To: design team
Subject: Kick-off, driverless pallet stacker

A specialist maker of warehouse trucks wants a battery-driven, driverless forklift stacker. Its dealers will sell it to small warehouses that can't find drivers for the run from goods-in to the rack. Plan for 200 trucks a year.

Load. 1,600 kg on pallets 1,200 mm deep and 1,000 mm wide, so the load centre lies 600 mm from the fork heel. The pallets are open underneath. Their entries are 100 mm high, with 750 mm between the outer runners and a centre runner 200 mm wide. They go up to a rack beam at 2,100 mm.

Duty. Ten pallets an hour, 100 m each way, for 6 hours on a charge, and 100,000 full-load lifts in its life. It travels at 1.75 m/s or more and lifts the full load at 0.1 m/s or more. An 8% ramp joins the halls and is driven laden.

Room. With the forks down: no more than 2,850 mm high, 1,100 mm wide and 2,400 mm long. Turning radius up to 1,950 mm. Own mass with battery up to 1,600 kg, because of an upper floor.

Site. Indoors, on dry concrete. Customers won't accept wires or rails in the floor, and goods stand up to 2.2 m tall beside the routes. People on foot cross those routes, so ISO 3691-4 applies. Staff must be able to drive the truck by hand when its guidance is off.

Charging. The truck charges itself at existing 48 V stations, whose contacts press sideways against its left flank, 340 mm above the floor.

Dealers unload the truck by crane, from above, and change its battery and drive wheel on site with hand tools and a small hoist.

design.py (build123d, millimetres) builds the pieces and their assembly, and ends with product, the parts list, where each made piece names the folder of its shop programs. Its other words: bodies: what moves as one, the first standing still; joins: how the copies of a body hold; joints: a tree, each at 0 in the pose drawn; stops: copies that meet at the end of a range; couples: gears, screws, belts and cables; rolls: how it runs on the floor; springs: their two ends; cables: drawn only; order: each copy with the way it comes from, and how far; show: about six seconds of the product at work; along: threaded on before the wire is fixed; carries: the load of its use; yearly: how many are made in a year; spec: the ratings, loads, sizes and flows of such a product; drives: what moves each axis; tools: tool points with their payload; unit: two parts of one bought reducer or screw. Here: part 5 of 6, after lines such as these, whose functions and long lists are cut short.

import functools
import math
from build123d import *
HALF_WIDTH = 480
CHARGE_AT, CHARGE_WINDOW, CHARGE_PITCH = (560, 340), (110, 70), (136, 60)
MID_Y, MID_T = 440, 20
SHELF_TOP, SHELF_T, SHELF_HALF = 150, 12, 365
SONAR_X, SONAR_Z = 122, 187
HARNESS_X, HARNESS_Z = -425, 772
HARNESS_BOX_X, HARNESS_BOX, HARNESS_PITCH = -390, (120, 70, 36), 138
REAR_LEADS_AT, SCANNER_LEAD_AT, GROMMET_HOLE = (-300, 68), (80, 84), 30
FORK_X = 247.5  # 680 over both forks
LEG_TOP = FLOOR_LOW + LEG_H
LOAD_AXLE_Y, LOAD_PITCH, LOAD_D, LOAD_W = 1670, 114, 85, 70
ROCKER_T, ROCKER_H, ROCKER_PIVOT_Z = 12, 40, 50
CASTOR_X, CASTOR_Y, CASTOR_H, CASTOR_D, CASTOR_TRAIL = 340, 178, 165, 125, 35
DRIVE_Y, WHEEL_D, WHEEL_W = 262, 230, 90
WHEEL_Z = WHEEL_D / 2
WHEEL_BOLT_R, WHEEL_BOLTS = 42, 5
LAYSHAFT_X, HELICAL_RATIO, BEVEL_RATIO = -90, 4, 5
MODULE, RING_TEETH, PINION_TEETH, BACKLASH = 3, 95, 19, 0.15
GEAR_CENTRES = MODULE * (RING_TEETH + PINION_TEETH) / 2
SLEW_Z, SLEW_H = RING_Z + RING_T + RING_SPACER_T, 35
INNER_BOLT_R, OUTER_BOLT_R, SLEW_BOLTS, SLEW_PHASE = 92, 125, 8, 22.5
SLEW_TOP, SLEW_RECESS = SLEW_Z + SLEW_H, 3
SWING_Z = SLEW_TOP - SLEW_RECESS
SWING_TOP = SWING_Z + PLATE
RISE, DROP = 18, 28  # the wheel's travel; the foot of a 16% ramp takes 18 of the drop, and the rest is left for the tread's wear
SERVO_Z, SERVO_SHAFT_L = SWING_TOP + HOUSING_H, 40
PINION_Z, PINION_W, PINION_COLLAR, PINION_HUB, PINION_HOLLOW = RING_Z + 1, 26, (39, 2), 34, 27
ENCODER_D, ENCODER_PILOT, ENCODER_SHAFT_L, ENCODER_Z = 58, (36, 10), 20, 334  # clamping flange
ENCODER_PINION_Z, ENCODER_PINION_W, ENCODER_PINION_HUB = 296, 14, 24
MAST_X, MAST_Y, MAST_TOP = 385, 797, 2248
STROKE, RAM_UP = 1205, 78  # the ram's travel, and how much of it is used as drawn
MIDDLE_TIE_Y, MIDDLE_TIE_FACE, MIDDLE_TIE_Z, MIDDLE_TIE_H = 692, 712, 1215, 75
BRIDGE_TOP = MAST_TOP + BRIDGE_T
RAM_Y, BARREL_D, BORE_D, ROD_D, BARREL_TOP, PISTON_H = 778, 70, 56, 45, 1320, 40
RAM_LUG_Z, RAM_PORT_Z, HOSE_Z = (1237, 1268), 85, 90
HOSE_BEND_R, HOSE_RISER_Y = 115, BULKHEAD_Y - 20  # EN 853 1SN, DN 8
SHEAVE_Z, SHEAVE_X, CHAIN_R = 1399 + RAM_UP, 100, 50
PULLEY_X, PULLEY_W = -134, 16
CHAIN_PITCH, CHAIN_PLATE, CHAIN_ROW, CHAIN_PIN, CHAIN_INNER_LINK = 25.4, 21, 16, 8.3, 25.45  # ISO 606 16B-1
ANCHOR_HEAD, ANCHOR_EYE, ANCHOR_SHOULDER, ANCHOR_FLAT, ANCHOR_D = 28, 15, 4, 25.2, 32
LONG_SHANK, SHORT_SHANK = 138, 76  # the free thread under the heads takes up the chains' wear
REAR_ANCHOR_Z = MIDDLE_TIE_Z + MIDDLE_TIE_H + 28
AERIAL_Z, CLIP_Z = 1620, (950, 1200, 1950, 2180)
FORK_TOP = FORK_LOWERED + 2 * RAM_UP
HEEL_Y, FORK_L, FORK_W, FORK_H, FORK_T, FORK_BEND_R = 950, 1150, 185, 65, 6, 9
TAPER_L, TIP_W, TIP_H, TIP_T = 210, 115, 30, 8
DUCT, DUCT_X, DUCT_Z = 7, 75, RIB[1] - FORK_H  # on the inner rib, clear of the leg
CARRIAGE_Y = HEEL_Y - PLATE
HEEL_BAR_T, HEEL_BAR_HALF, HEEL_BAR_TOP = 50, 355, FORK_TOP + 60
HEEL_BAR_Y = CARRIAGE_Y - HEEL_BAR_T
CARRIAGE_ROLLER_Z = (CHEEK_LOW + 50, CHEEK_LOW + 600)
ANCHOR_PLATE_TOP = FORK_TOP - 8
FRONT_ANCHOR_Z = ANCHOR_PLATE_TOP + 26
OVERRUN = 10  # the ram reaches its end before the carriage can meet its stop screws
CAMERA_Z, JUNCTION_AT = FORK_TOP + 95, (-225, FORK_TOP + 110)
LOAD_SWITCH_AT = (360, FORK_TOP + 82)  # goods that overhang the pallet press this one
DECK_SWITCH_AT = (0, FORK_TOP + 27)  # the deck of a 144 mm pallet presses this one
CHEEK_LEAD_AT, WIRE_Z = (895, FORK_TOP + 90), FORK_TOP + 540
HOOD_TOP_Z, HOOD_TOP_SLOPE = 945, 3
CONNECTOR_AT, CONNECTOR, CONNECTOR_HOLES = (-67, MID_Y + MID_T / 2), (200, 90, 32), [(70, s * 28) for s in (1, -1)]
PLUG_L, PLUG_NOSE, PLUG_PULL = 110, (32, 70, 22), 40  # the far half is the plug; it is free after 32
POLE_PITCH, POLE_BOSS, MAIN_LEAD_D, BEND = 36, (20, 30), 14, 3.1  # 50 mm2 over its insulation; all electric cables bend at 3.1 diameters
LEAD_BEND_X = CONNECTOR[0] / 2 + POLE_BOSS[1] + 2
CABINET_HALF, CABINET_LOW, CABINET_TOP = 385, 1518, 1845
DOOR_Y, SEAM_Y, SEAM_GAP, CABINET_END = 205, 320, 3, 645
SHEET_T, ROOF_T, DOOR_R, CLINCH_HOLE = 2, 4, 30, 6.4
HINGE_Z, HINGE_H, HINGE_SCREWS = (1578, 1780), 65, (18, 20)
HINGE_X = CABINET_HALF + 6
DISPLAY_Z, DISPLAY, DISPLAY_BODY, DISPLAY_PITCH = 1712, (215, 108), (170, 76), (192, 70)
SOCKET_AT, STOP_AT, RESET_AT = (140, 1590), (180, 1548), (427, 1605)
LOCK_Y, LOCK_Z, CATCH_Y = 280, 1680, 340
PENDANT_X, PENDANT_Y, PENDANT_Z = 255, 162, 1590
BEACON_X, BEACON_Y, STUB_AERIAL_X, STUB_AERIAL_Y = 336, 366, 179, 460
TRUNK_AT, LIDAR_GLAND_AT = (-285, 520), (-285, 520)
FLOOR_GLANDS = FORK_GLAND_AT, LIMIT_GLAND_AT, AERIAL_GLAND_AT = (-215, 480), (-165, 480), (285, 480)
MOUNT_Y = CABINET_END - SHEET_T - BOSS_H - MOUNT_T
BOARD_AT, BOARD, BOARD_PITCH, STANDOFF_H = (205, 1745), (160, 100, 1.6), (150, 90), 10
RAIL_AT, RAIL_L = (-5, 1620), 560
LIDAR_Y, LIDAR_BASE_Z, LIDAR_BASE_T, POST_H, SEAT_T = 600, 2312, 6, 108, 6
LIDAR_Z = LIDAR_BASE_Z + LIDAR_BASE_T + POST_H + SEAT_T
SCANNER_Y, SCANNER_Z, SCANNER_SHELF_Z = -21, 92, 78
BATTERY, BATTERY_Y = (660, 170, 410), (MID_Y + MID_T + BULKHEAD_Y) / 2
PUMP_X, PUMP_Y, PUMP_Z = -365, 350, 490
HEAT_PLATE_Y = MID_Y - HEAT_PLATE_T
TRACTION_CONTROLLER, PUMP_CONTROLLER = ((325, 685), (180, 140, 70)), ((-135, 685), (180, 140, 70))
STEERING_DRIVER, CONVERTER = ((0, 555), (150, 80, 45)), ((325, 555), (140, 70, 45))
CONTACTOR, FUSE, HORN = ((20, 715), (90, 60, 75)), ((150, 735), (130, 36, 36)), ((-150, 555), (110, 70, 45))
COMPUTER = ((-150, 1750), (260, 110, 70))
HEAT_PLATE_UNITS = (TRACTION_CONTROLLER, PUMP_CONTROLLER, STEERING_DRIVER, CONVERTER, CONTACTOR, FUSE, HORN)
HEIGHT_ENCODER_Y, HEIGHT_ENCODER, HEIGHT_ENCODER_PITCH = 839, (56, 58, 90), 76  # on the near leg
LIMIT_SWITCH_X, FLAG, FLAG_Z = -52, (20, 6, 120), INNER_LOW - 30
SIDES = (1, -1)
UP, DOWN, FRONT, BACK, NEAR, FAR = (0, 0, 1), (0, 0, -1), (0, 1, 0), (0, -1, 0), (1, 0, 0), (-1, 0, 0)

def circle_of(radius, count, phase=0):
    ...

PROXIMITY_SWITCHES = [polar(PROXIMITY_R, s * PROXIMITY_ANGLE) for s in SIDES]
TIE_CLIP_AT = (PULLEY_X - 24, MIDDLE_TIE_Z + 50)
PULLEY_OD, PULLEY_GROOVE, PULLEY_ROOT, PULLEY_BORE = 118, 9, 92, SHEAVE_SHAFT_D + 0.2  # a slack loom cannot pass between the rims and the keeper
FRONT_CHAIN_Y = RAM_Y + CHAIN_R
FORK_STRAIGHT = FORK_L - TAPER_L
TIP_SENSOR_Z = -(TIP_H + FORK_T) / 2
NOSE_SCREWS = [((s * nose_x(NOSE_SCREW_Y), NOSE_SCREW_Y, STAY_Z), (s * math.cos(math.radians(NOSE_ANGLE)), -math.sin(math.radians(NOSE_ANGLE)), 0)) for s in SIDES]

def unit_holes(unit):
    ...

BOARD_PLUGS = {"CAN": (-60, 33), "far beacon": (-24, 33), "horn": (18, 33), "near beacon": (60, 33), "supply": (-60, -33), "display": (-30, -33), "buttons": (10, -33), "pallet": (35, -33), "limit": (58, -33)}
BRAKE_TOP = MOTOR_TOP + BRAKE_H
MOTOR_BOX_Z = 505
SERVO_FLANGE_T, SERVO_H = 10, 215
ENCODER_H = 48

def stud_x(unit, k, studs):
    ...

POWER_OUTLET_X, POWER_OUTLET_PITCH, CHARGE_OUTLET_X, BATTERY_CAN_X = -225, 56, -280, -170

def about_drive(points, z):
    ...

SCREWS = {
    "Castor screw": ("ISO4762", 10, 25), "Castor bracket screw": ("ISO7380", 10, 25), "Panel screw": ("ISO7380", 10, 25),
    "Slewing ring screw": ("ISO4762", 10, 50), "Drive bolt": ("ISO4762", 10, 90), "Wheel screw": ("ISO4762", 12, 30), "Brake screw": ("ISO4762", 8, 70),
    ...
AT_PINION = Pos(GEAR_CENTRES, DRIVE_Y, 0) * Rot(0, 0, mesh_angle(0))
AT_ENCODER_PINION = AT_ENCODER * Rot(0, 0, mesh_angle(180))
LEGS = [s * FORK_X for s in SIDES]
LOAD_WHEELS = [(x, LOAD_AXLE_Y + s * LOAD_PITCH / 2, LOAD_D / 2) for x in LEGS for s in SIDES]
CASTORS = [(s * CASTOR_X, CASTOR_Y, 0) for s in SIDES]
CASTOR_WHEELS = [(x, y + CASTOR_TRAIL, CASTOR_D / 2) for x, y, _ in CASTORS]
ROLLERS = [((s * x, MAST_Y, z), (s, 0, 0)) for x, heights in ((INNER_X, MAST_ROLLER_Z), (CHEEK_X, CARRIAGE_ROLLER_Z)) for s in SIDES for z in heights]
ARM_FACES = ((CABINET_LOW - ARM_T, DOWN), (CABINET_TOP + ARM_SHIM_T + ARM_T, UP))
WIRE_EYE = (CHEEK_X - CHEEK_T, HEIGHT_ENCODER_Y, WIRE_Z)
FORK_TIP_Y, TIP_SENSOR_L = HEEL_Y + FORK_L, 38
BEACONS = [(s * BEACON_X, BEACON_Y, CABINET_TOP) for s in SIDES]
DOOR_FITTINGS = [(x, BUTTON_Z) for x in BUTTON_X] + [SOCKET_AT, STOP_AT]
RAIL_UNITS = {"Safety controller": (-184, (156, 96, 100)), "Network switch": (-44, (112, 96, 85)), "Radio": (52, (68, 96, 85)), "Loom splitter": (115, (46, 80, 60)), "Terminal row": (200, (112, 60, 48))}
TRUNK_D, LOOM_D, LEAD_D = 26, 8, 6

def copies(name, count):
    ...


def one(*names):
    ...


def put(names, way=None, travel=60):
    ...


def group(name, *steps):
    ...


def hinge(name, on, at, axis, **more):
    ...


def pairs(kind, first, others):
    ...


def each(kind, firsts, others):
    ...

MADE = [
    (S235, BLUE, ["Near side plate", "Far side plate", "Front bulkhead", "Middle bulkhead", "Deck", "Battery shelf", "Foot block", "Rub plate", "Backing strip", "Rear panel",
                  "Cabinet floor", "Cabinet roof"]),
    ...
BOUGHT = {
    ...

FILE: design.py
    **{name: {"bought": f"{standard} M{d}x{length}"} for name, (standard, d, length) in SCREWS.items()},
}

ROLLER_COPIES = copies("Mast roller", 4) + copies("Carriage roller", 4)
ROLLER_RINGS = copies("Mast roller inner ring", 4) + copies("Carriage roller inner ring", 4)
ROLLER_BODIES = [name.lower().replace("-", " ") for name in ROLLER_COPIES]
MAST_STUBS, CARRIAGE_STUBS = range(1, 5), range(5, 9)
STUB_COPIES = copies("Roller stub", 4) + copies("Carriage stub", 4)
SIDE_NAMES = ("near", "far")
BUTTONS = one("Power button", "Start button", "Mode button", "Pause button", "Key switch", "Pendant socket", "Stop button")
PENDANT_PARTS, DISPLAY_PARTS = one("Pendant", "Pendant keypad", "Pendant enable key", "Pendant boot"), one("Display", "Display keypad", "Display screen")
LIDAR_PARTS, GEARBOX_PARTS = one("Lidar foot", "Lidar housing", "Lidar window", "Lidar cap"), one("Gearbox case", "Gearbox input", "Gearbox layshaft", "Gearbox output")
OUTER_UPRIGHTS, BULKHEADS, SIDE_PLATES = one("Near upright", "Far upright"), one("Front bulkhead", "Middle bulkhead"), one("Near side plate", "Far side plate")
DOOR_NUTS, WALL_NUTS, PLATE_NUTS = (copies("Clinch nut", numbers) for numbers in ((1, 2, 3, 4, 9, 10), (5, 6, 7, 8, 11), range(12, 18)))
two = lambda k: (2 * k - 1, 2 * k)
four = lambda k: range(4 * k - 3, 4 * k + 1)

BODIES = {
    "frame": ["Floor-1"],
    "suspension": one("Swing plate", "Slewing outer ring", "Pinion housing", "Pinion bearing outer ring", "Steering servo", "Encoder cup", "Angle encoder") + copies("Guide tube", 2) + copies("Guide bush", 4)
    + copies("Stop pin", 2) + copies("Slewing ring screw", SLEW_BOLTS) + copies("Servo screw", 4) + copies("Angle encoder screw", 3) + copies("Encoder cup screw", 3) + copies("Proximity switch", 2),
    "steering": one("Slewing inner ring", "Ring gear", "Ring spacer", "Gearbox case", "Traction stator", "Brake housing", "Motor encoder") + copies("Drive bolt", SLEW_BOLTS) + copies("Brake screw", 3) + copies("Motor encoder screw", 2),
    "traction": one("Gearbox output", "Drive wheel centre", "Drive wheel tread") + copies("Wheel screw", WHEEL_BOLTS),
    "layshaft": ["Gearbox layshaft-1"],
    "traction rotor": one("Traction rotor", "Gearbox input", "Brake disc", "Motor encoder hub", "Hub set screw") + copies("Motor key", 2),
    "steering pinion": one("Steering output", "Steering pinion", "Pinion key", "Pinion bearing inner ring", "Pinion washer", "Pinion end screw"),
    "encoder pinion": one("Angle encoder shaft", "Encoder pinion", "Encoder key", "Encoder washer", "Encoder end screw"),
    "inner mast": one("Cylinder rod", "Bottom tie", "Head tie", "Ram head", "Sheave shaft", "Limit flag", "Chain keeper") + copies("Shaft circlip", 4) + ROLLER_RINGS[:4] + STUB_COPIES[:4]
    + [c for name in ("Inner upright", "Head hanger", "Head set screw", "Sheave spacer", "Sheave bearing inner ring", "Carriage stop screw") for c in copies(name, 2)]
    + [c for name in ("Pad shim", "Thrust pad", "Pad screw") for c in copies(name, MAST_STUBS)],
    "carriage": one("Carriage plate", "Heel bar", "Anchor plate", "Load guard", "Depth camera", "Junction box", "Wire screw") + copies("Fork rib", 4) + copies("Tip cheek", 4) + ROLLER_RINGS[4:] + STUB_COPIES[4:] + ["Loom clip-2", "Clip screw-6"]
    + [c for name in ("Carriage cheek", "Fork shell", "Tip plate", "Fork tip sensor", "Fork duct", "Pallet switch", "Backrest screw", "Camera screw", "Junction box screw", "Carriage anchor") for c in copies(name, 2)]
    + [c for name in ("Pad shim", "Thrust pad", "Pad screw") for c in copies(name, CARRIAGE_STUBS)] + [c for name in ("Anchor nut", "Anchor jam nut", "Chain end") for c in copies(name, (3, 4))],
    **{body: [roller] for body, roller in zip(ROLLER_BODIES, ROLLER_COPIES)},
    **{f"{side} sheave": [f"Sheave-{k}", f"Sheave bearing outer ring-{k}", f"Bore circlip-{k}"] for k, side in enumerate(SIDE_NAMES, 1)},
    "cable pulley": ["Cable pulley-1"],
    **{f"{side} castor": [f"Castor fork-{k}"] for k, side in enumerate(SIDE_NAMES, 1)},
    **{f"{side} castor wheel": [f"Castor hub-{k}", f"Castor tread-{k}"] for k, side in enumerate(SIDE_NAMES, 1)},
    **{f"{side} rocker": [c for name in ("Rocker plate", "Rocker bush", "Load axle", "Axle spring pin") for c in copies(name, two(k))] + copies("Wheel bearing inner ring", four(k)) + copies("Wheel shim", four(k))
       for k, side in enumerate(SIDE_NAMES, 1)},
    **{f"load wheel {k}": [f"Load wheel core-{k}", f"Load wheel tread-{k}", *copies("Wheel bearing outer ring", two(k))] for k in range(1, 5)},
    "door": one("Door", "Lock housing", "Lock nut", "Pendant holder") + BUTTONS + PENDANT_PARTS + DISPLAY_PARTS + copies("Door cap", 2) + copies("Moving leaf", 2) + copies("Hinge screw", 4)
    + copies("Display screw", 4) + copies("Legend plate", 5) + copies("Contact block", 7) + copies("Holder screw", 2) + DOOR_NUTS,
    "door lock": ["Lock hook-1"],
    "battery plug": ["Battery plug-1"],
}

LIFT_RANGE = [-RAM_UP, STROKE - RAM_UP]
CARRIAGE_RANGE = [LIFT_RANGE[0], LIFT_RANGE[1] + OVERRUN]
JOINTS = [
    {"name": "suspension", "type": "slide", "on": "frame", "moves": "suspension", "at": [0, DRIVE_Y, SWING_Z], "axis": UP, "range": [-DROP, RISE]},  # the floor sets it, against the springs
    hinge("steering", "suspension", (0, DRIVE_Y, SLEW_Z), UP, range=[-90, 90]),
    hinge("traction", "steering", (0, DRIVE_Y, WHEEL_Z), FAR),
    hinge("layshaft", "steering", (LAYSHAFT_X, DRIVE_Y, 255), UP),
    hinge("traction rotor", "steering", (0, DRIVE_Y, SLEW_TOP), UP),
    hinge("steering pinion", "suspension", (GEAR_CENTRES, DRIVE_Y, PINION_Z), UP),
    hinge("encoder pinion", "suspension", (-GEAR_CENTRES, DRIVE_Y, ENCODER_PINION_Z), UP),
    {"name": "inner mast", "type": "slide", "on": "frame", "moves": "inner mast", "at": [0, RAM_Y, SHEAVE_Z], "axis": UP, "range": LIFT_RANGE},
    {"name": "carriage", "type": "slide", "on": "inner mast", "moves": "carriage", "at": [0, MAST_Y, CARRIAGE_ROLLER_Z[0]], "axis": UP, "range": CARRIAGE_RANGE},
    *[hinge(body, "inner mast" if k < 4 else "carriage", ROLLERS[k][0], NEAR) for k, body in enumerate(ROLLER_BODIES)],
    *[hinge(f"{side} sheave", "inner mast", (s * SHEAVE_X, RAM_Y, SHEAVE_Z), NEAR) for s, side in zip(SIDES, SIDE_NAMES)],
    hinge("cable pulley", "inner mast", (PULLEY_X, RAM_Y, SHEAVE_Z), NEAR),
    *[hinge(f"{side} castor", "frame", (x, y, CASTOR_H - 20), UP) for (x, y, _), side in zip(CASTORS, SIDE_NAMES)],
    *[hinge(f"{side} castor wheel", f"{side} castor", at, FAR) for at, side in zip(CASTOR_WHEELS, SIDE_NAMES)],
    *[hinge(f"{side} rocker", "frame", (x, LOAD_AXLE_Y, ROCKER_PIVOT_Z), NEAR, range=[-9, 9], holds_by="load") for x, side in zip(LEGS, SIDE_NAMES)],  # the floor sets them, up to the foot of a 16% ramp
    *[hinge(f"load wheel {k + 1}", f"{SIDE_NAMES[k // 2]} rocker", at, FAR) for k, at in enumerate(LOAD_WHEELS)],
    hinge("door", "frame", (HINGE_X, SEAM_Y, HINGE_Z[0]), UP, range=[0, 164], after={"door lock": 90}, holds_by="hand"),
    hinge("door lock", "door", (-CABINET_HALF, LOCK_Y, LOCK_Z), FAR, range=[0, 90], holds_by=one("Lock housing", "Lock hook")),
    {"name": "battery plug", "type": "slide", "on": "frame", "moves": "battery plug", "at": [*CONNECTOR_AT, HOOD_TOP_Z + CONNECTOR[2] / 2], "axis": FAR, "range": [0, PLUG_PULL], "comes_out": True,
     "holds_by": one("Battery connector", "Battery plug")},
]

JOINS = [
    # chassis: MAG fillet welds
    *[[a, b, "weld"] for a in BULKHEADS for b in ["Floor-1", "Battery shelf-1", *copies("Leg", 2), *copies("Mast shoe", 2), *SIDE_PLATES]],
    *pairs("weld", "Floor-1", copies("Leg", 2)), *each("weld", copies("Leg", 2), copies("Mast shoe", 2)),
    *[[f"{name}-{k}", cheek, "weld"] for k in (1, 2) for name in ("Leg", "Leg nose") for cheek in copies("Leg cheek", two(k))],
    *pairs("weld", "Deck-1", ["Middle bulkhead-1", *SIDE_PLATES, *copies("Backing strip", 2)]),
    *each("weld", SIDE_PLATES, copies("Backing strip", 2)), *pairs("weld", "Front bulkhead-1", copies("Foot block", 2)),
    *each("weld", copies("Foot block", 2), copies("Mast shoe", 2)), *each("weld", copies("Foot block", 2), copies("Rub plate", 2)),
    *pairs("weld", "Swing plate-1", copies("Guide tube", 2) + copies("Stop pin", 2)),
    # masts and carriage: MAG fillet welds, the roller stubs plug-welded from behind
    *[[a, b, "weld"] for a in OUTER_UPRIGHTS for b in one("Lower mast tie", "Upper mast tie", "Middle tie", "Bridge")], *each("weld", OUTER_UPRIGHTS * 3, copies("Cabinet arm", 4) + copies("Pad bracket", 2)),
    *[[a, b, "weld"] for a in copies("Inner upright", 2) for b in one("Bottom tie", "Head tie")], *[[a, b, "weld"] for a in copies("Head hanger", 2) for b in one("Ram head", "Head tie", "Chain keeper")], ["Bottom tie-1", "Limit flag-1", "weld"],
    *[[host, STUB_COPIES[n - 1], "weld"] for k, host in enumerate(copies("Inner upright", 2) + copies("Carriage cheek", 2), 1) for n in two(k)],
    *pairs("weld", "Carriage plate-1", ["Heel bar-1", "Load guard-1", *copies("Carriage cheek", 2)]),
    *pairs("weld", "Heel bar-1", ["Anchor plate-1", *copies("Carriage cheek", 2)]),
    *[[f"Fork shell-{k}", part, "weld"] for k in (1, 2) for part in [*copies("Fork rib", two(k)), *copies("Tip cheek", two(k)), f"Tip plate-{k}"]],
    # fork heels: single-bevel MAG welds through the whole sheet, sealed from inside, the root ground flush, the toes dressed, and crack-tested;
    # each rib's tongue has a fillet along its top and a groove weld under it
    *pairs("weld", "Carriage plate-1", copies("Fork shell", 2)), *[[a, b, "weld"] for a in one("Carriage plate", "Heel bar") for b in copies("Fork rib", 4)],
    # cabinet: TIG seams
    *pairs("weld", "Cabinet wall-1", ["Cabinet floor-1", "Cabinet roof-1", *copies("Weld boss", 4)]), *each("weld", 4 * ["Cabinet floor-1"] + 4 * ["Cabinet roof-1"], copies("Arm boss", 8)),
    *pairs("weld", "Door-1", copies("Door cap", 2)),
    *each("press", copies("Rocker plate", 4), copies("Rocker bush", 4)), *each("press", 2 * copies("Guide tube", 2), copies("Guide bush", 4)),
    *pairs("press", "Front bulkhead-1", copies("Mast dowel", 2)), *pairs("press", "Deck-1", copies("Hood pin", 2)), ["Steering pinion-1", "Pinion bearing inner ring-1", "press"],
    *[[f"Rocker spring pin-{k}", other, "press"] for k in (1, 2) for other in (f"Rocker pin-{k}", f"Leg cheek-{2 * k - 1}")],
    *[[f"Axle spring pin-{k}", other, "press"] for k in range(1, 5) for other in (f"Load axle-{k}", f"Rocker plate-{1 if k < 3 else 3}")],
    *[[f"Load wheel core-{k}", ring, "press"] for k in range(1, 5) for ring in copies("Wheel bearing outer ring", two(k))],
    *each("press", copies("Sheave", 2), copies("Sheave bearing outer ring", 2)),
    *each("snap", copies("Sheave", 2), copies("Bore circlip", 2)), *pairs("snap", "Sheave shaft-1", copies("Shaft circlip", 4)),
    *each("linked", copies("Mast anchor", 2) + copies("Carriage anchor", 2), copies("Chain end", 4)),
    *pairs("press", "Door-1", DOOR_NUTS), *pairs("press", "Cabinet wall-1", WALL_NUTS), *pairs("press", "Mounting plate-1", PLATE_NUTS),
    *pairs("press", "Front bulkhead-1", copies("Front sleeve", 2)), *pairs("press", "Middle bulkhead-1", copies("Middle sleeve", 2)), ["Rear panel-1", "Panel sleeve-1", "press"],
    *each("glue", copies("Fork rib", (2, 3)), copies("Fork duct", 2)), ["Cabinet wall-1", "Door seal-1", "glue"], ["Near side plate-1", "Type plate-1", "glue"],
    *pairs("snap", "Connector plate-1", copies("Connector grommet", 2) + copies("Plug grommet", 2)), ["Deck-1", "Deck grommet-1", "snap"],
    *pairs("snap", "Mounting rail-1", one(*RAIL_UNITS)), *pairs("glue", "Hood-1", copies("Blanking plate", 3) + copies("Hood rib", 3)), ["Pendant-1", "Pendant holder-1", "rests"],
]

OUT = (NEAR, FAR)


def rocker_steps(k):
    wheels = [group(f"load wheel {w}", put([f"Load wheel core-{w}", f"Load wheel tread-{w}"]),
                    *[put([f"Wheel bearing outer ring-{e}", f"Wheel bearing inner ring-{e}"], way) for e, way in zip(two(w), OUT)]) for w in two(k)]
    near, far = two(k)
    return [*wheels, group(f"rocker {k}", put(f"Rocker plate-{near}"), put(copies("Load axle", two(k)), FAR), put(copies("Axle spring pin", two(k)), UP), put(copies("Wheel shim", [two(w)[0] for w in two(k)]), FAR, 100),
                           *[put(f"@load wheel {w}", FAR, 100) for w in two(k)], put(copies("Wheel shim", [two(w)[1] for w in two(k)]), FAR), put(f"Rocker plate-{far}", FAR),
                           put(f"Rocker bush-{near}", NEAR), put(f"Rocker bush-{far}", FAR)),
            put(f"@rocker {k}", UP, 100), put(f"Rocker pin-{k}", NEAR, 140), put(f"Rocker spring pin-{k}", UP)]


def castor_steps(k):
    return [group(f"castor {k}", put([f"Castor {part}-{k}" for part in ("plate", "fork", "hub", "tread")]), put(f"Castor bracket-{k}", UP, 150), put(copies("Castor screw", four(k)), UP)),
            put(f"@castor {k}", DOWN, 200), put(copies("Castor bracket screw", range(6 * k - 5, 6 * k + 1)), OUT[k - 1])]


def roller_steps(stubs):
    return [step for k in stubs for way in [ROLLERS[k - 1][1]] for step in (put([ROLLER_COPIES[k - 1], ROLLER_RINGS[k - 1]], way), put(f"Pad shim-{k}", way), put(f"Thrust pad-{k}", way), put(f"Pad screw-{k}", way))]


def fork_steps(k):
    return group(f"fork {k}", put(f"Fork shell-{k}"), put(copies("Fork rib", two(k)), DOWN), put(f"Tip plate-{k}", DOWN), put(copies("Tip cheek", two(k)), DOWN))


def anchor_steps(name, numbers):
    return [*[group(f"anchor {n}", put(f"{name}-{k}"), put(f"Anchor jam nut-{n}", DOWN, LONG_SHANK)) for k, n in enumerate(numbers, 1)],
            *[put(f"@anchor {n}", UP, LONG_SHANK) for n in numbers], put(copies("Anchor nut", numbers), DOWN, 40)]


def sheave_steps(k):
    return [group(f"sheave {k}", put(f"Sheave-{k}"), put([f"Sheave bearing outer ring-{k}", f"Sheave bearing inner ring-{k}"], OUT[k - 1]), put(f"Bore circlip-{k}", OUT[k - 1])),
            put(f"Sheave spacer-{k}", OUT[k - 1], 120), put(f"@sheave {k}", OUT[k - 1], 120), put(f"Shaft circlip-{k}", OUT[k - 1], 90)]


key_side = lambda place: tuple((place * Pos(1, 0, 0)).position - place.position)
ORDER = [
    put("Floor-1"), put(copies("Leg", 2), UP), put(copies("Mast shoe", 2), UP), put(copies("Leg cheek", 4), FRONT), put(copies("Leg nose", 2), FRONT),
    put("Front bulkhead-1", UP), put("Battery shelf-1", BACK), put("Middle bulkhead-1", UP, 200), put("Deck-1", BACK),
    put("Near side plate-1", NEAR, 260), put("Far side plate-1", FAR, 260), put(copies("Backing strip", 2), DOWN, 200), put(copies("Foot block", 2), FRONT, 200), put("Rub plate-1", NEAR), put("Rub plate-2", FAR),
    put(copies("Foot bolt", 2) + copies("Hood pin", 2), UP), put(copies("Mast dowel", 2), FRONT), put(one("Spring post", "Floating post"), UP), put(copies("Post washer", 2), DOWN), put(copies("Post nut", 2), DOWN),
    *rocker_steps(1), *rocker_steps(2), *castor_steps(1), *castor_steps(2),

    group("gearbox", put(GEARBOX_PARTS), put(one("Drive wheel centre", "Drive wheel tread"), NEAR, 160), put(copies("Wheel screw", WHEEL_BOLTS), NEAR), put("Ring gear-1", UP), put("Ring spacer-1", UP)),
    group("motor", put(one("Traction stator", "Traction rotor")), put(copies("Motor key", 2), NEAR, 20)),
    group("servo", put(one("Steering servo", "Steering output")), put("Pinion key-1", key_side(AT_PINION), 20)),
    group("pinion", put("Steering pinion-1"), put(one("Pinion bearing inner ring", "Pinion bearing outer ring"), UP, 100)),
    group("steering unit", put("Pinion housing-1"), put("@pinion", DOWN, 130), put("@servo", UP, 80),
          put("Pinion washer-1", DOWN, 100), put("Pinion end screw-1", DOWN, 100)),
    group("encoder", put("Encoder cup-1"), put(one("Angle encoder", "Angle encoder shaft"), UP, 80), put(copies("Angle encoder screw", 3), DOWN), put("Encoder key-1", key_side(AT_ENCODER_PINION), 20),
          put("Encoder pinion-1", DOWN), put("Encoder washer-1", DOWN), put("Encoder end screw-1", DOWN)),
    group("drive", put("Swing plate-1"), put(copies("Guide tube", 2), UP, 100), put(copies("Stop pin", 2), DOWN), put(copies("Guide bush", 2), DOWN), put(copies("Guide bush", (3, 4)), UP),
          put(one("Slewing outer ring", "Slewing inner ring"), DOWN, 140), put(copies("Slewing ring screw", SLEW_BOLTS), UP), put("@gearbox", DOWN, 120), put("@motor", UP, 120), put(copies("Drive bolt", SLEW_BOLTS), UP, 100),
          put(one("Brake housing", "Brake disc"), UP, 100), put(copies("Brake screw", 3), UP, 80), put(one("Motor encoder", "Motor encoder hub"), UP), put(copies("Motor encoder screw", 2), UP), put("Hub set screw-1", NEAR, 20),
          put("@steering unit", UP, 420), put(copies("Servo screw", 4), UP), put("@encoder", UP, 100), put(copies("Encoder cup screw", 3), UP), put(copies("Proximity switch", 2), UP, 100)),
    put("@drive", UP, 950),
    put(copies("Suspension spring", 2), UP, 260), put(copies("Spring cap", 2), UP, 100), put(copies("Spring nut", 2), UP, 80),

    group("outer mast", put(OUTER_UPRIGHTS), put(one("Lower mast tie", "Upper mast tie", "Middle tie") + copies("Cabinet arm", 4), BACK), put("Bridge-1", UP), put(copies("Pad bracket", 2), FRONT)),
    put("@outer mast", FRONT, 250), put(copies("Mast bolt", 8), FRONT, 90),
    group("cylinder", put(one("Cylinder barrel", "Cylinder rod")), *[put([f"Buffer {part}-{k}" for part in ("stud plate", "rubber", "nut plate")], BACK, 20) for k in (1, 2)]),
    {"put": ["@cylinder"], "path": [[0, 0, 26], [0, 200, 0]]}, put(copies("Cylinder screw", 2), BACK), put("Height encoder-1", UP), put(copies("Height encoder screw", 2), UP),
    *anchor_steps("Mast anchor", (1, 2)), put("Loom clip-1", FRONT), put("Clip screw-5", FRONT),
    group("inner mast", put(copies("Inner upright", 2)), *[put(STUB_COPIES[k - 1], ROLLERS[k - 1][1]) for k in MAST_STUBS], put("Bottom tie-1", DOWN), put("Limit flag-1", BACK), put("Head tie-1", BACK),
          put(copies("Head hanger", 2), FRONT), put("Ram head-1", DOWN), put("Chain keeper-1", FAR, 190), {"put": ["Sheave shaft-1"], "path": [[-190, 0, 0], [0, 0, -100], [100, 0, 0], [0, 150, 0]]},
          put("Head set screw-1", FRONT), *roller_steps(MAST_STUBS)),
    put("@inner mast", UP, 2200), put("Head set screw-2", FRONT),
    *[put(f"{name}-{k}", OUT[2 - k], 40) for name in ("Mast pad", "Mast pad shim") for k in (1, 2)], put(copies("Mast pad screw", 4), FRONT),
    fork_steps(1), fork_steps(2),
    group("carriage", put("Carriage plate-1"), put("Heel bar-1", BACK), put(copies("Carriage cheek", 2) + ["Anchor plate-1"], BACK), *[put(STUB_COPIES[k - 1], ROLLERS[k - 1][1]) for k in CARRIAGE_STUBS], put("Load guard-1", UP, 480),
          put("@fork 1", FRONT, 100), put("@fork 2", FRONT, 100), *roller_steps(CARRIAGE_STUBS), *anchor_steps("Carriage anchor", (3, 4)), put(copies("Pallet switch", 2), FRONT),
          put("Backrest screw-1", NEAR, 20), put("Backrest screw-2", FAR, 20), put("Wire screw-1", FAR),
          {"put": copies("Fork tip sensor", 2), "path": [[0, -12, 0], [0, 0, -80]]}, *[{"put": [f"Fork duct-{k}"], "path": [[s * 20, 0, 0], [0, 0, -80]]} for k, s in enumerate(SIDES, 1)],
          put("Loom clip-2", UP), put("Clip screw-6", UP), put(one("Depth camera", "Junction box"), BACK), put(copies("Camera screw", 2) + copies("Junction box screw", 2), BACK)),
    put("@carriage", UP, 2150), put("Carriage stop screw-1", FAR), put("Carriage stop screw-2", NEAR),
    *sheave_steps(1), *sheave_steps(2), put("Shaft circlip-3", FAR), put("Cable pulley-1", FAR), put("Shaft circlip-4", FAR), {"put": copies("Chain end", 4), "in_place": "threaded"},
    put("Limit switch-1", BACK, 80), put(copies("Limit switch screw", 2), BACK),

    put(copies("Front sleeve", 2), BACK), put(copies("Middle sleeve", 2), FRONT), put("Deck grommet-1", UP), put("Power unit-1", UP, 620), put(copies("Power unit screw", 4), BACK), put("Harness box-1", UP, 120), put(copies("Harness box screw", 2), BACK),
    group("heat plate", put("Heat plate-1"), put(copies("Motor controller", 2) + one("Steering driver", "Converter", "Contactor", "Main fuse", "Horn"), BACK), put(copies("Controller screw", sum(len(unit_holes(u)) for u in HEAT_PLATE_UNITS)), BACK)),
    put("@heat plate", UP, 420), put(copies("Heat plate screw", 4), BACK), put("Charging contacts-1", FAR), put(copies("Contact screw", 4), FAR), put("Battery-1", UP, 820), put(copies("Battery screw", 4), UP, 700),

    group("mounting plate", put("Mounting plate-1"), put(PLATE_NUTS, FRONT, 20), put(one("Computer", "Mounting rail") + copies("Board standoff", 6), BACK), put(copies("Computer screw", 4) + copies("Rail screw", 2), BACK), put(one(*RAIL_UNITS), BACK),
          put("IO board-1", BACK), put(copies("Board screw", 6), BACK)),
    group("cabinet", put("Cabinet wall-1"), put(WALL_NUTS[:4], FAR, 20), put(WALL_NUTS[4:], NEAR, 20), put(copies("Weld boss", 4), BACK), put("Cabinet floor-1", DOWN), put("Cabinet roof-1", UP),
          put(copies("Arm boss", 4), UP, 20), put(copies("Arm boss", range(5, 9)), DOWN, 20), put("@mounting plate", BACK, 350), put(copies("Mounting plate screw", 4), BACK), put("Door seal-1", BACK),
          put("Reset legend-1", NEAR), put("Reset button-1", NEAR), put("Contact block-8", FAR)),
    put("@cabinet", BACK, 200), put(copies("Arm shim", 2), NEAR), put(copies("Arm shim", (3, 4)), FAR),
    *[put(copies(f"Cabinet {part}", four(k)), out) for k, (_, out) in enumerate(ARM_FACES, 1) for part in ("washer", "screw")],
    put(["Trunk gland-1", *copies("Cable gland", 3)], DOWN), put(["Gland nut-1", *copies("Cable gland nut", 3)], UP, 20), put(["Cable gland-4", *copies("Stub aerial", 2)], UP),
    *[put([f"Beacon base-{k}", f"Beacon lens-{k}"], UP) for k in (1, 2)], put([*copies("Beacon nut", 2), *copies("Aerial nut", 2), "Cable gland nut-4"], DOWN, 20), put(one("Radio puck", "Radio whip"), NEAR),
    group("door", put("Door-1"), put(DOOR_NUTS[:4], FAR, 20), put(DOOR_NUTS[4:], FRONT, 20), put(copies("Door cap", 2), FRONT, 130), put(DISPLAY_PARTS, BACK), put(copies("Display screw", 4), FRONT), put(copies("Legend plate", 5), BACK), put(BUTTONS, BACK), put(copies("Contact block", 7), FRONT),
          put("Pendant holder-1", BACK), put(copies("Holder screw", 2), BACK), put(one("Lock housing", "Lock hook"), NEAR), put("Lock nut-1", FAR),
          *[put([f"Fixed leaf-{k}", f"Moving leaf-{k}"], NEAR) for k in (1, 2)], put(copies("Hinge screw", 4), NEAR)),
    put("@door", BACK), put(copies("Hinge screw", range(5, 9)), NEAR), put("Catch screw-1", FAR),
    group("lidar", put("Lidar post-1"), put("Lidar seat-1", UP), put(copies("Seat screw", 3), UP), put(LIDAR_PARTS, UP), put(copies("Lidar screw", 4), DOWN), put("Lidar base-1", DOWN), put(copies("Post screw", 3), DOWN)),
    put(copies("Levelling stud", 4), UP), put(copies("Levelling nut", 4), UP), put(copies("Levelling nut", range(5, 9)), UP), put("@lidar", UP), put(copies("Levelling nut", range(9, 13)), UP),
    put(copies("Trunk clip", 2) + copies("Lead clip", 2), FAR), put(copies("Clip screw", 4), FAR),

    group("rear panel", put("Scanner plate-1"), put(one("Scanner base", "Scanner hood", "Scanner visor"), UP), put(copies("Scanner screw", 2), DOWN), put(copies("Scanner levelling screw", 4), UP, 40),
          *[put(copies("Scanner nut", four(k)), DOWN) for k in (1, 2)], put("Scanner bracket-1", DOWN), put(copies("Scanner nut", four(3)), DOWN, 20), put("Rear panel-1", FRONT), put("Panel sleeve-1", FRONT),
          put(copies("Scanner bracket screw", 2) + copies("Ultrasonic sensor", 2), BACK)),
    put("@rear panel", BACK), put(copies("Panel screw", 4) + ["Type plate-1"], BACK), put(copies("Hood stay", 2), BACK), put(copies("Stay screw", 4), BACK),
    group("connector", put("Connector plate-1"), put(copies("Connector grommet", 2) + copies("Plug grommet", 2), UP), put(one("Battery connector", "Battery plug"), UP), put(copies("Connector screw", 2), DOWN)),
    put("@connector", UP), put(copies("Connector plate screw", 2), UP),
    put("Lid-1", UP, 190), put(copies("Lid washer", 3), UP), put(copies("Lid screw", 3), UP), put("Lid peg screw-1", NEAR), put("Lid peg screw-2", FAR),
    group("hood", put("Hood-1"), put(copies("Blanking plate", 3), UP), put(copies("Hood rib", 3), FRONT, 350)), {"put": ["@hood"], "path": [[0, 0, 16], [0, -380, 0]]},
    *[put(f"Hood {part}-{k}", out) for part in ("washer", "screw") for k, (_, out) in enumerate(NOSE_SCREWS, 1)], put(PENDANT_PARTS, UP, 230),
]


# ================================================================ chains, hose and wiring
def run(body, *corners):
    """Straight lengths on one body; cable() rounds their corners."""
    return body, [Vector(corner) for corner in corners]


def cable(d, *runs, finish="black rubber", radius=None):
    """Between two runs the cable hangs free."""
    through = []
    for body, points in runs:
        ways = [(b - a).normalized() for a, b in zip(points, points[1:])]
        stations = [(points[0], ways[0])]
        for corner, a, b in zip(points[1:], ways, ways[1:]):
            reach = (radius or BEND * d) * math.tan(math.radians(a.get_angle(b) / 2))
            stations += [(corner - a * reach, a), (corner + b * reach, b)]
        stations.append((points[-1], ways[-1]))
        through += [[body, [round(v, 2) for v in point], [round(v, 3) for v in way]] for point, way in stations]
    return {"d": d, "finish": finish, "through": through}


def lead(d, *corners, body="frame", finish="black rubber", radius=None):
    return cable(d, run(body, *corners), finish=finish, radius=radius)


def over_sheave(x, radius):
    return [["inner mast", [x, round(RAM_Y - a * radius, 2), round(SHEAVE_Z + b * radius, 2)], [0, round(b, 3), round(a, 3)]] for a, b in circle_of(1, 8)[:5]]


def lift_chain(x):
    end = ANCHOR_EYE + 2 * CHAIN_PITCH + CHAIN_PLATE / 2
    return {"d": CHAIN_ROW, "finish": "blackened steel",
            "through": [["frame", [x, RAM_Y - CHAIN_R, REAR_ANCHOR_Z + end], UP], *over_sheave(x, CHAIN_R), ["carriage", [x, FRONT_CHAIN_Y, FRONT_ANCHOR_Z + end], DOWN]]}


def stud(unit, k, studs, side):
    """Where a lug leaves a power stud toward side."""
    (_, z), (_, _, deep) = unit
    return Vector(stud_x(unit, k, studs), HEAT_PLATE_Y - deep + 5, z) + Vector(side) * 6


def plug(unit, k, plugs):
    (x, z), (_, high, deep) = unit
    return Vector(x + (k - (plugs - 1) / 2) * 26, HEAT_PLATE_Y - deep / 2, z + high / 2 + 8)


def socket(name, k):
    x, (wide, _, deep) = RAIL_UNITS[name]
    return Vector(x - wide / 2 + 12 + 22 * k, MOUNT_Y - deep + 6, RAIL_AT[1])


def board_plug(name):
    x, z = BOARD_PLUGS[name]
    return Vector(BOARD_AT[0] + x, MOUNT_Y - STANDOFF_H - BOARD[2], BOARD_AT[1] + z)


def moved(point, **to):
    return Vector(*[to.get(axis, value) for axis, value in zip("xyz", point)])


def jumper(d, a, b, body="frame", finish="black rubber", **lane):
    """Out to a lane, along it and back."""
    return lead(d, a, moved(a, **lane), moved(b, **lane), b, body=body, finish=finish)


def computer_socket(k):
    (_, z), (_, _, deep) = COMPUTER
    return Vector(stud_x(COMPUTER, k, 5), MOUNT_Y - deep, z)


def from_gland(at, z, end, y):
    """The corners from a gland's outer end to a socket in the cabinet."""
    return [(*at, z), (*at, end.Z), moved(end, y=y), end]


def to_door(start, y, z, end):
    """Loops round the hinge line."""
    x = CABINET_HALF - 28
    return cable(5, run("frame", start, moved(start, y=y), (x, y, z), (x, SEAM_Y + 22, z)), run("door", (x, SEAM_Y - 22, z), (x, end.Y + 22, z), moved(end, y=end.Y + 22), end))


def fork_tip_lead(s, *way_in):
    x, z = s * (FORK_X - DUCT_X), FORK_TOP + DUCT_Z + DUCT / 2
    tip = Vector(s * FORK_X, FORK_TIP_Y - TIP_T - TIP_SENSOR_L, FORK_TOP + TIP_SENSOR_Z)
    return lead(4, *way_in, (x, HEEL_BAR_Y - 14, z), (x, HEEL_Y + FORK_STRAIGHT, z), moved(tip, y=tip.Y - 50), tip, body="carriage")


def battery_leads(s, finish, *way_on):
    """One pole, from the battery to the plug and on from the fixed half. The battery's lead hangs in an S, which the plug's pull slackens."""
    x, y, z = CONNECTOR_AT[0], CONNECTOR_AT[1] + s * POLE_PITCH / 2, HOOD_TOP_Z + CONNECTOR[2] / 2
    down = LEAD_BEND_X + BEND * MAIN_LEAD_D
    arch = lambda side, low: [(x + side * (CONNECTOR[0] / 2 + POLE_BOSS[1]), y, z), (x + side * down, y, z), (x + side * down, y, low)]
    outlet = Vector(POWER_OUTLET_X, BATTERY_Y + s * POWER_OUTLET_PITCH / 2, BATTERY_TOP)
    over = moved(outlet, x=outlet.X + PLUG_PULL, z=CROSSING_Z)
    return [cable(MAIN_LEAD_D, run("battery plug", *arch(-1, CROSSING_Z), over, moved(over, z=CROSSING_Z - 50)), run("frame", moved(outlet, z=BATTERY_TOP + 20), outlet), finish=finish),
            lead(MAIN_LEAD_D, *arch(1, way_on[0]), *way_on[1:], finish=finish)]


def to_box(k, z):
    """The corners from a lane above the harness box down into one of its sockets."""
    end = Vector(HARNESS_BOX_X + 44 - 22 * (k % 5), MID_Y - 9 - 18 * (k // 5), HARNESS_Z + HARNESS_BOX[1] / 2)
    return [moved(end, z=z), end]


PLUS, WHITE = "red rubber", "white rubber"
BATTERY_TOP = SHELF_TOP + BATTERY[2] + 20
CROSSING_Z, BRANCH_D = 874, 12  # where the main leads cross the middle bulkhead; 35 mm2 over its insulation
T_U, T_PLUS, T_MINUS = (stud(TRACTION_CONTROLLER, k, 5, side) for k, side in ((1, UP), (3, DOWN), (4, UP)))
P_U, P_PLUS, P_MINUS = (stud(PUMP_CONTROLLER, k, 5, UP) for k in (0, 3, 4))
FUSE_IN, DRIVER_PLUGS = stud(FUSE, 0, 2, UP), [plug(STEERING_DRIVER, k, 4) for k in range(4)]
DRIVER_MINUS, CONVERTER_MINUS = stud(STEERING_DRIVER, 1, 3, UP), stud(CONVERTER, 1, 5, UP)
BOX_REAR = [Vector(HARNESS_X - 15 + 7 * k, MID_Y - HARNESS_BOX[2], HARNESS_Z + 8) for k in range(3)]
REAR_LEADS = [[p, moved(p, y=230), moved(p, y=230, z=300), (REAR_LEADS_AT[0] - 7 + 7 * k, REAR_LEADS_AT[1], 300)] for k, p in enumerate(BOX_REAR)]
PROXIMITY_TOPS = [Vector(p) for p in about_drive(PROXIMITY_SWITCHES, SWING_TOP + 20)]
SERVO_PLUG, ANGLE_PLUG = Vector(GEAR_CENTRES, DRIVE_Y, SERVO_Z + SERVO_H + 16), Vector(-GEAR_CENTRES, DRIVE_Y, ENCODER_Z + ENCODER_H + 14)
CONVERTER_ENABLE, VALVE_PLUG = stud(CONVERTER, 2, 5, DOWN), Vector(PUMP_X, PUMP_Y - 90, PUMP_Z + 18)
TRUNK_X, TRUNK_Y, RISER_X, RISER_Y = -MAST_X - TRUNK_D / 2 - 2, MAST_Y - TRUNK_D / 2 - 10, -MAST_X - LEAD_D / 2 - 2, MAST_Y - LEAD_D / 2 - 10
TIE_LEAD = Vector(TIE_CLIP_AT[0] + LOOM_D / 2 + 10, MIDDLE_TIE_FACE + LOOM_D / 2 + 2, TIE_CLIP_AT[1])
LOOM_Z, ON_BAR = ANCHOR_PLATE_TOP + LOOM_D / 2 + 2, HEEL_BAR_TOP + 5
SAFETY, SWITCH, RADIO, SPLITTER, TERMINALS = ([socket(name, k) for k in range(7)] for name in RAIL_UNITS)
JUNCTION = Vector(JUNCTION_AT[0], CARRIAGE_Y - 18, JUNCTION_AT[1])
BLOCKS = [Vector(x, DOOR_Y + SHEET_T + 46, z) for x, z in DOOR_FITTINGS]
LIDAR_PLUG = Vector(0, LIDAR_Y + 68, LIDAR_Z + 14)

charging_leads = [lead(10, *[Vector(p) + (0, s * 6, 0) for p in ((36 - HALF_WIDTH, *CHARGE_AT), (-405, *CHARGE_AT), (-405, BATTERY_Y, 660), (CHARGE_OUTLET_X, BATTERY_Y, 660), (CHARGE_OUTLET_X, BATTERY_Y, BATTERY_TOP))], finish=finish)
                  for s, finish in zip(SIDES, (PLUS, "black rubber"))]
fork_loom = cable(LOOM_D, run("frame", *reversed(from_gland(FORK_GLAND_AT, 1430, SPLITTER[0], 500)), moved(TIE_LEAD, y=660, z=1300), moved(TIE_LEAD, y=660, z=1180), moved(TIE_LEAD, z=1180), moved(TIE_LEAD, z=1290)),
                  run("carriage", (PULLEY_X, FRONT_CHAIN_Y, FORK_TOP + 60), (PULLEY_X, FRONT_CHAIN_Y, LOOM_Z), (-205, FRONT_CHAIN_Y, LOOM_Z), (-205, FRONT_CHAIN_Y, JUNCTION.Z + 12), JUNCTION + (20, -18, 12)))
cut = next(k for k, station in enumerate(fork_loom["through"]) if station[0] == "carriage")
fork_loom["through"][cut:cut] = over_sheave(PULLEY_X, (PULLEY_ROOT + LOOM_D) / 2)

# 48 V rail: battery, 100 Ah; through the 320 A connector, the 200 A fuse and the 350 A contactor, in 50 mm2, 168 A and 300 A at peak, and on in 35 mm2 to
#   the traction controller (250 A peak): 3 kW motor, 70 A, peak 190 A, by 3 x 25 mm2
#   the pump controller (250 A peak): 3 kW motor, 80 A, by 3 x 25 mm2
#   the steering driver (30 A peak, by 10 mm2): 400 W servo, 10 A, by a hybrid cable; both proximity switches
#   the charging plates, 100 A, by 2 x 25 mm2, are dead until the battery opens its charging port
# 24 V rail: converter, 15 A, fed from behind the fuse. Key switch and latching power button lie in series in its enable line: with either off, the rail is dead,
#   the contactor is open, the brake is on and the valve is shut. By the harness box and the trunk to the cabinet's terminals, which feed
#   computer (35 W), switch, radio, lidar (10 W), display, safety controller, IO board and, by the loom, the fork sensors and the camera
# Loom: a hybrid cable from the carriage's junction box to the splitter, and on from there: camera to the network switch, both fork tip sensors
#   to the safety controller, both pallet switches to the IO board
# IO board in: start, mode and pause buttons, both pallet switches, height limit switch (three wires); out: beacons, horn; CAN to the computer, display, controllers and battery
# Safety controller, by the harness box and the trunk for all that is in the body
#   in: stop button (2 NC), reset button, pendant's enabling key, rear scanner, both ultrasonic sensors, both fork tip sensors, and both channels of the motor encoder,
#     the angle encoder and the height encoder; the traction controller and the steering driver listen to their encoders at the harness box
#   out: contactor coil, the three safe-torque-off inputs, the brake's coil (24 V 1.7 A) and the lowering valve's supply (24 V 1 A; the pump controller meters its return)
#   it picks the scanner's field by speed and angle. The scanner doesn't see the flanks, so they may swing sideways at 0.3 m/s at most, like the forks: the truck is stopped
#     above 2 m/s at the wheel when steered up to 7 degrees, 0.8 m/s up to 15, 0.5 m/s up to 30 and 0.25 m/s up to full lock, and above 0.3 m/s forks first or with the forks above 500
#   it also stops the truck when the angle encoder and the steering servo's own encoder (by CAN) differ by 3 degrees,
#     and shuts the valve when the forks stand still while lowering, as the chains are then going slack
CABLES = [
    *[lift_chain(s * SHEAVE_X + row * (CHAIN_ROW / 2 + 1)) for s in SIDES for row in SIDES],
    # pressure hose, DN 8, 215 bar, in a burst sleeve
    lead(18, (0, RAM_Y - BORE_D / 2 - 24, RAM_PORT_Z), (0, 500, HOSE_Z), (-425, HOSE_RISER_Y, 95), (PUMP_X, HOSE_RISER_Y, PUMP_Z), (PUMP_X, MID_Y, PUMP_Z), radius=HOSE_BEND_R),
    # 48 V
    *battery_leads(-1, PLUS, 905, moved(FUSE_IN, z=790), FUSE_IN),
    *battery_leads(1, "black rubber", CROSSING_Z, moved(T_MINUS, z=CROSSING_Z), T_MINUS),
    *charging_leads,
    jumper(MAIN_LEAD_D, stud(FUSE, 1, 2, DOWN), stud(CONTACTOR, 1, 2, DOWN), finish=PLUS, z=650),
    jumper(BRANCH_D, stud(CONTACTOR, 0, 2, DOWN), T_PLUS, finish=PLUS, z=635),
    jumper(BRANCH_D, stud(CONTACTOR, 0, 2, UP), P_PLUS, finish=PLUS, z=762),
    jumper(BRANCH_D, stud(PUMP_CONTROLLER, 4, 5, DOWN), stud(TRACTION_CONTROLLER, 4, 5, DOWN), z=620),
    lead(8, stud(PUMP_CONTROLLER, 3, 5, DOWN), moved(P_PLUS, z=STEERING_DRIVER[0][1]), stud(STEERING_DRIVER, 0, 3, FAR), finish=PLUS),
    lead(8, stud(PUMP_CONTROLLER, 4, 5, NEAR), moved(P_MINUS, x=-28, z=PUMP_CONTROLLER[0][1]), moved(DRIVER_MINUS, x=-28, z=630), moved(DRIVER_MINUS, z=590), DRIVER_MINUS),
    lead(8, stud(FUSE, 1, 2, NEAR), moved(stud(FUSE, 1, 2, NEAR), x=210), (210, 392, CONVERTER[0][1]), stud(CONVERTER, 0, 5, FAR), finish=PLUS),
    lead(8, stud(TRACTION_CONTROLLER, 4, 5, NEAR), moved(T_MINUS, x=418, z=TRACTION_CONTROLLER[0][1]), moved(CONVERTER_MINUS, x=418, z=602), moved(CONVERTER_MINUS, z=602), CONVERTER_MINUS),
    jumper(14, P_U, (PUMP_X, PUMP_Y, PUMP_Z + 278), finish="orange rubber", z=820),
    # the leads of the drive hang free for its rise and drop
    cable(8, run("suspension", SERVO_PLUG, moved(SERVO_PLUG, z=740), (150, 284, 740)), run("frame", (100, 345, 620), (100, 345, STEERING_DRIVER[0][1]), stud(STEERING_DRIVER, 2, 3, NEAR)), finish="orange rubber"),
    cable(LEAD_D, run("suspension", ANGLE_PLUG, moved(ANGLE_PLUG, z=470), moved(ANGLE_PLUG, x=-200, z=470)), run("frame", (-255, 320, 600), (-255, 320, 868), *to_box(5, 868))),
    cable(5, run("suspension", PROXIMITY_TOPS[0], moved(PROXIMITY_TOPS[0], z=420), (72, 400, 420)), run("frame", (112, 415, 530), (112, 415, 662), moved(DRIVER_PLUGS[2], z=662), DRIVER_PLUGS[2])),
    cable(5, run("suspension", PROXIMITY_TOPS[1], moved(PROXIMITY_TOPS[1], z=440), (118, 170, 440), (118, 320, 440)), run("frame", (124, 400, 530), (124, 400, 674), moved(DRIVER_PLUGS[1], z=674), DRIVER_PLUGS[1])),
    # and these three twist above the steering axis
    cable(14, run("steering", (0, DRIVE_Y - 96, MOTOR_BOX_Z + 58), (0, DRIVE_Y - 96, 680), (0, DRIVE_Y - 16, 745), (0, DRIVE_Y - 16, 770)), run("frame", (120, DRIVE_Y, 875), (170, DRIVE_Y, 875), moved(T_U, z=875), T_U), finish="orange rubber"),
    cable(LEAD_D, run("steering", (-79, DRIVE_Y, BRAKE_TOP - 4), (-79, DRIVE_Y, 700), (-14, DRIVE_Y, 750), (-14, DRIVE_Y, 770)), run("frame", (-110, DRIVE_Y, 890), (-160, DRIVE_Y, 890), *to_box(7, 890))),
    cable(LEAD_D, run("steering", (0, DRIVE_Y + 21, BRAKE_TOP + 52), (0, DRIVE_Y + 21, 770)), run("frame", (-110, DRIVE_Y + 21, 880), (-160, DRIVE_Y + 21, 880), *to_box(6, 880))),
    # 24 V, CAN and safety lines in the body
    lead(8, stud(CONVERTER, 4, 5, NEAR), (440, 400, CONVERTER[0][1]), (440, 400, 780), (440, 431, 845), *to_box(0, 845)),
    lead(5, CONVERTER_ENABLE, moved(CONVERTER_ENABLE, z=495), moved(CONVERTER_ENABLE, x=450, z=495), (447, 431, 855), *to_box(1, 855)),
    lead(LEAD_D, *reversed(to_box(2, 864)), moved(plug(PUMP_CONTROLLER, 0, 3), z=864), plug(PUMP_CONTROLLER, 0, 3)), jumper(LEAD_D, plug(PUMP_CONTROLLER, 1, 3), plug(TRACTION_CONTROLLER, 0, 3), z=857),
    *[lead(LEAD_D, *reversed(to_box(k, z)), moved(end, z=z), end) for k, z, end in ((3, 900, plug(CONTACTOR, 0, 1)), (4, 910, DRIVER_PLUGS[0]), (8, 845, VALVE_PLUG))],
    lead(LEAD_D, (HARNESS_BOX_X + HARNESS_BOX[0] / 2, MID_Y - 20, HARNESS_Z + 18), (-275, MID_Y - 20, HARNESS_Z + 18), (-275, 400, HORN[0][1]), stud(HORN, 0, 2, FAR)),
    lead(5, *REAR_LEADS[0], moved(REAR_LEADS[0][-1], z=SCANNER_LEAD_AT[1]), (SCANNER_LEAD_AT[0], 55, SCANNER_LEAD_AT[1]), (SCANNER_LEAD_AT[0], -26, SCANNER_LEAD_AT[1]), (SCANNER_LEAD_AT[0], SCANNER_Y, SCANNER_Z + 32), (39, SCANNER_Y, SCANNER_Z + 32), finish=WHITE),
    *[lead(5, *way, moved(way[-1], z=SONAR_Z), (s * SONAR_X, 70 + 4 * s, SONAR_Z), (s * SONAR_X, 40, SONAR_Z)) for s, way in zip(SIDES, REAR_LEADS[1:])],
    lead(5, (BATTERY_CAN_X, BATTERY_Y, BATTERY_TOP), (BATTERY_CAN_X, BATTERY_Y, 640), (BATTERY_CAN_X, 600, HARNESS_Z - 8), (HARNESS_X + 15, 600, HARNESS_Z - 8), (HARNESS_X + 15, MID_Y, HARNESS_Z - 8)),
    # mast: trunk, height encoder and its wire, limit switch, lidar, aerial
    lead(TRUNK_D, (*TRUNK_AT, CABINET_LOW + 9), (*TRUNK_AT, 1425), (TRUNK_X - 12, 720, 1380), (TRUNK_X, TRUNK_Y, 1270), (TRUNK_X, TRUNK_Y, 900), (HARNESS_X, TRUNK_Y, HARNESS_Z), (HARNESS_X - 3, MID_Y, HARNESS_Z)),
    lead(5, (FORK_X - HEIGHT_ENCODER[0] / 2, HEIGHT_ENCODER_Y, 110), (172, HEIGHT_ENCODER_Y, 110), (172, HEIGHT_ENCODER_Y, 56), (172, 730, 56), (60, 700, HOSE_Z + 14), (0, 700, HOSE_Z + 14), (0, 626, HOSE_Z + 14),
         (-420, 641, 122), (-420, 626, HARNESS_Z - 60), (HARNESS_X + 15, 560, HARNESS_Z + 8), (HARNESS_X + 15, MID_Y, HARNESS_Z + 8)),
    {"d": 1, "finish": "steel", "through": [["frame", [FORK_X + 22, HEIGHT_ENCODER_Y, LEG_TOP + HEIGHT_ENCODER[2]], UP], ["carriage", [WIRE_EYE[0] - 1, HEIGHT_ENCODER_Y, WIRE_Z - 5], UP]]},
    lead(5, (LIMIT_SWITCH_X, MIDDLE_TIE_Y - 11, MIDDLE_TIE_Z + 74), (LIMIT_SWITCH_X, MIDDLE_TIE_Y - 11, 1320), (-120, MIDDLE_TIE_Y - 11, 1490), (*LIMIT_GLAND_AT, 1470), (*LIMIT_GLAND_AT, 1560), moved(board_plug("limit"), y=470), board_plug("limit")),
    lead(LEAD_D, LIDAR_PLUG, moved(LIDAR_PLUG, y=700), (-60, 700, 2380), (-125, 700, BRIDGE_TOP + 4), (-325, 700, BRIDGE_TOP + 4), (-360, 724, BRIDGE_TOP + 4), (-432, 724, BRIDGE_TOP + 4), (-432, 740, 2230),
         (RISER_X, RISER_Y, 2215), (RISER_X, RISER_Y, 1900), (RISER_X - 5, 700, 1900),
         (*LIDAR_GLAND_AT, 1900), (*LIDAR_GLAND_AT, 1720), moved(SWITCH[1], y=490, z=1690), moved(SWITCH[1], y=490), SWITCH[1]),
    lead(4, (*LIDAR_GLAND_AT, CABINET_TOP - 9), (*LIDAR_GLAND_AT, 1810), moved(TERMINALS[2], y=500, z=1810), moved(TERMINALS[2], y=500), TERMINALS[2]),
    lead(4, (MAST_X + 8, MAST_Y - 38, AERIAL_Z), (MAST_X + 8, 700, AERIAL_Z), (MAST_X + 8, 700, 1496), (*AERIAL_GLAND_AT, 1480), (*AERIAL_GLAND_AT, 1560), moved(RADIO[2], y=505), RADIO[2]),
    # carriage: the loom runs over its own pulley
    fork_loom,
    lead(5, JUNCTION + (38, 0, 26), JUNCTION + (185, 0, 26), (-40, JUNCTION.Y, CAMERA_Z + 20), body="carriage"),
    lead(4, JUNCTION + (38, -12, -8), JUNCTION + (100, -12, -8), (-85, CHEEK_LEAD_AT[0], ON_BAR), (220, CHEEK_LEAD_AT[0], ON_BAR), (260, *CHEEK_LEAD_AT), (320, *CHEEK_LEAD_AT),
         (340, CARRIAGE_Y - 18, LOAD_SWITCH_AT[1]), (LOAD_SWITCH_AT[0], CARRIAGE_Y - 18, LOAD_SWITCH_AT[1]), (LOAD_SWITCH_AT[0], CARRIAGE_Y, LOAD_SWITCH_AT[1]), body="carriage"),
    lead(4, JUNCTION + (38, 0, -24), JUNCTION + (70, 0, -24), (-125, JUNCTION.Y, ON_BAR), (0, JUNCTION.Y, ON_BAR), (0, JUNCTION.Y, DECK_SWITCH_AT[1]), (0, CARRIAGE_Y, DECK_SWITCH_AT[1]), body="carriage"),
    fork_tip_lead(-1, JUNCTION + (5, -18, -22), JUNCTION + (5, -46, -22), (DUCT_X - FORK_X, HEEL_BAR_Y - 14, JUNCTION.Z - 22)),
    fork_tip_lead(1, JUNCTION + (38, -8, 10), JUNCTION + (95, -8, 10), (-90, HEEL_BAR_Y - 4, ON_BAR), (130, HEEL_BAR_Y + 6, ON_BAR), (FORK_X - DUCT_X, HEEL_BAR_Y - 14, ON_BAR)),
    # cabinet
    lead(8, (TRUNK_AT[0], TRUNK_AT[1] - 5, CABINET_LOW + 9), (TRUNK_AT[0], TRUNK_AT[1] - 5, 1565), (-230, 440, 1590), moved(TERMINALS[0], y=440), TERMINALS[0]),
    lead(8, (TRUNK_AT[0], TRUNK_AT[1] + 5, CABINET_LOW + 9), (TRUNK_AT[0], TRUNK_AT[1] + 5, 1590), (-315, 460, RAIL_AT[1]), moved(SAFETY[0], y=460), SAFETY[0]),
    *[jumper(5, start, end, y=y) for start, end, y in (
        (TERMINALS[1], SAFETY[4], 452), (TERMINALS[1], SWITCH[2], 476), (TERMINALS[1], RADIO[0], 515), (TERMINALS[1], SPLITTER[1], 535), (TERMINALS[2], computer_socket(4), 484),
        (TERMINALS[3], board_plug("supply"), 540), (TERMINALS[3], board_plug("horn"), 550),
        (SPLITTER[1], SAFETY[5], 460), (SPLITTER[1], SWITCH[0], 468), (SPLITTER[1], board_plug("pallet"), 525),
        (SWITCH[4], RADIO[1], 508), (SWITCH[3], computer_socket(3), 495), (SAFETY[6], computer_socket(1), 490), (board_plug("CAN"), computer_socket(2), 475))],
    *[lead(5, (x, y, z - 16), (x, y, z - 50), moved(end, y=480), end) for (x, y, z), end in zip(BEACONS, map(board_plug, ("near beacon", "far beacon")))],
    *[lead(4, (s * STUB_AERIAL_X, STUB_AERIAL_Y, CABINET_TOP - 14), (s * STUB_AERIAL_X, STUB_AERIAL_Y, 1750), moved(RADIO[2], y=STUB_AERIAL_Y), RADIO[2]) for s in SIDES],
    lead(5, SAFETY[1], moved(SAFETY[1], y=RESET_AT[0]), (200, *RESET_AT), (CABINET_HALF - SHEET_T - 46, *RESET_AT)),
    to_door(SAFETY[2], 400, 1660, BLOCKS[6]), to_door(SAFETY[3], 390, 1668, BLOCKS[5]), to_door(board_plug("display"), 420, 1712, Vector(60, DOOR_Y + 32, DISPLAY_Z)),
    to_door(board_plug("buttons"), 410, 1676, BLOCKS[3] + (8, 0, 0)), *[jumper(4, a + (8, 0, 0), b - (8, 0, 0), body="door", y=a.Y + 16) for a, b in zip(BLOCKS[1:3], BLOCKS[2:4])],
    # the converter's enable line, through key switch and power button
    to_door(TERMINALS[4], 380, 1684, BLOCKS[4] + (8, 0, 0)), jumper(4, BLOCKS[0], BLOCKS[4] - (8, 0, 0), body="door", y=BLOCKS[0].Y + 32),
    # the pendant's cord
    lead(14, (SOCKET_AT[0], DOOR_Y - 58, SOCKET_AT[1]), (SOCKET_AT[0] - 6, DOOR_Y - 112, SOCKET_AT[1] - 10), (135, 110, 1420), (60, 120, 1050), (85, 130, 957), (175, 145, 957), (232, 155, 1050), (PENDANT_X, PENDANT_Y, 1320),
         (PENDANT_X, PENDANT_Y, PENDANT_Z - 204), body="door"),
]

product = {
    "name": "Driverless pallet stacker, 1,600 kg",
    "yearly": 200,
    "pieces": {**{name: {"folder": name.lower().replace(" ", "_"), "material": material, "finish": finish} for material, finish, names in MADE for name in names}, **BOUGHT},
    "bodies": BODIES,
    "joins": JOINS,
    "joints": JOINTS,
    "stops": [
        {"joint": "inner mast", "at": LIFT_RANGE[0], "between": ["Cylinder rod-1", "Cylinder barrel-1"]}, {"joint": "inner mast", "at": LIFT_RANGE[1], "between": ["Cylinder rod-1", "Cylinder barrel-1"]},
        {"joint": "carriage", "at": CARRIAGE_RANGE[0], "between": ["Carriage cheek-1", "Bottom tie-1"]}, {"joint": "carriage", "at": CARRIAGE_RANGE[1], "between": ["Carriage roller-2", "Carriage stop screw-1"]},
        {"joint": "suspension", "at": RISE, "between": ["Guide tube-1", "Spring cap-1"]}, {"joint": "suspension", "at": -DROP, "between": ["Guide tube-1", "Spring post-1"]},
    ],

    "couples": [
        {"follows": "layshaft", "drive": "traction", "ratio": BEVEL_RATIO, "between": ["Gearbox layshaft-1", "Gearbox output-1"], "unit": True},
        {"follows": "traction rotor", "drive": "layshaft", "ratio": -HELICAL_RATIO, "between": ["Gearbox input-1", "Gearbox layshaft-1"], "unit": True},
        {"follows": "steering pinion", "drive": "steering", "ratio": -RING_TEETH / PINION_TEETH, "between": ["Steering pinion-1", "Ring gear-1"]},
        {"follows": "encoder pinion", "drive": "steering", "ratio": -RING_TEETH / PINION_TEETH, "between": ["Encoder pinion-1", "Ring gear-1"]},
        {"follows": "carriage", "drive": "inner mast", "ratio": 1, "cable": True},  # by the two lift chains
    ],
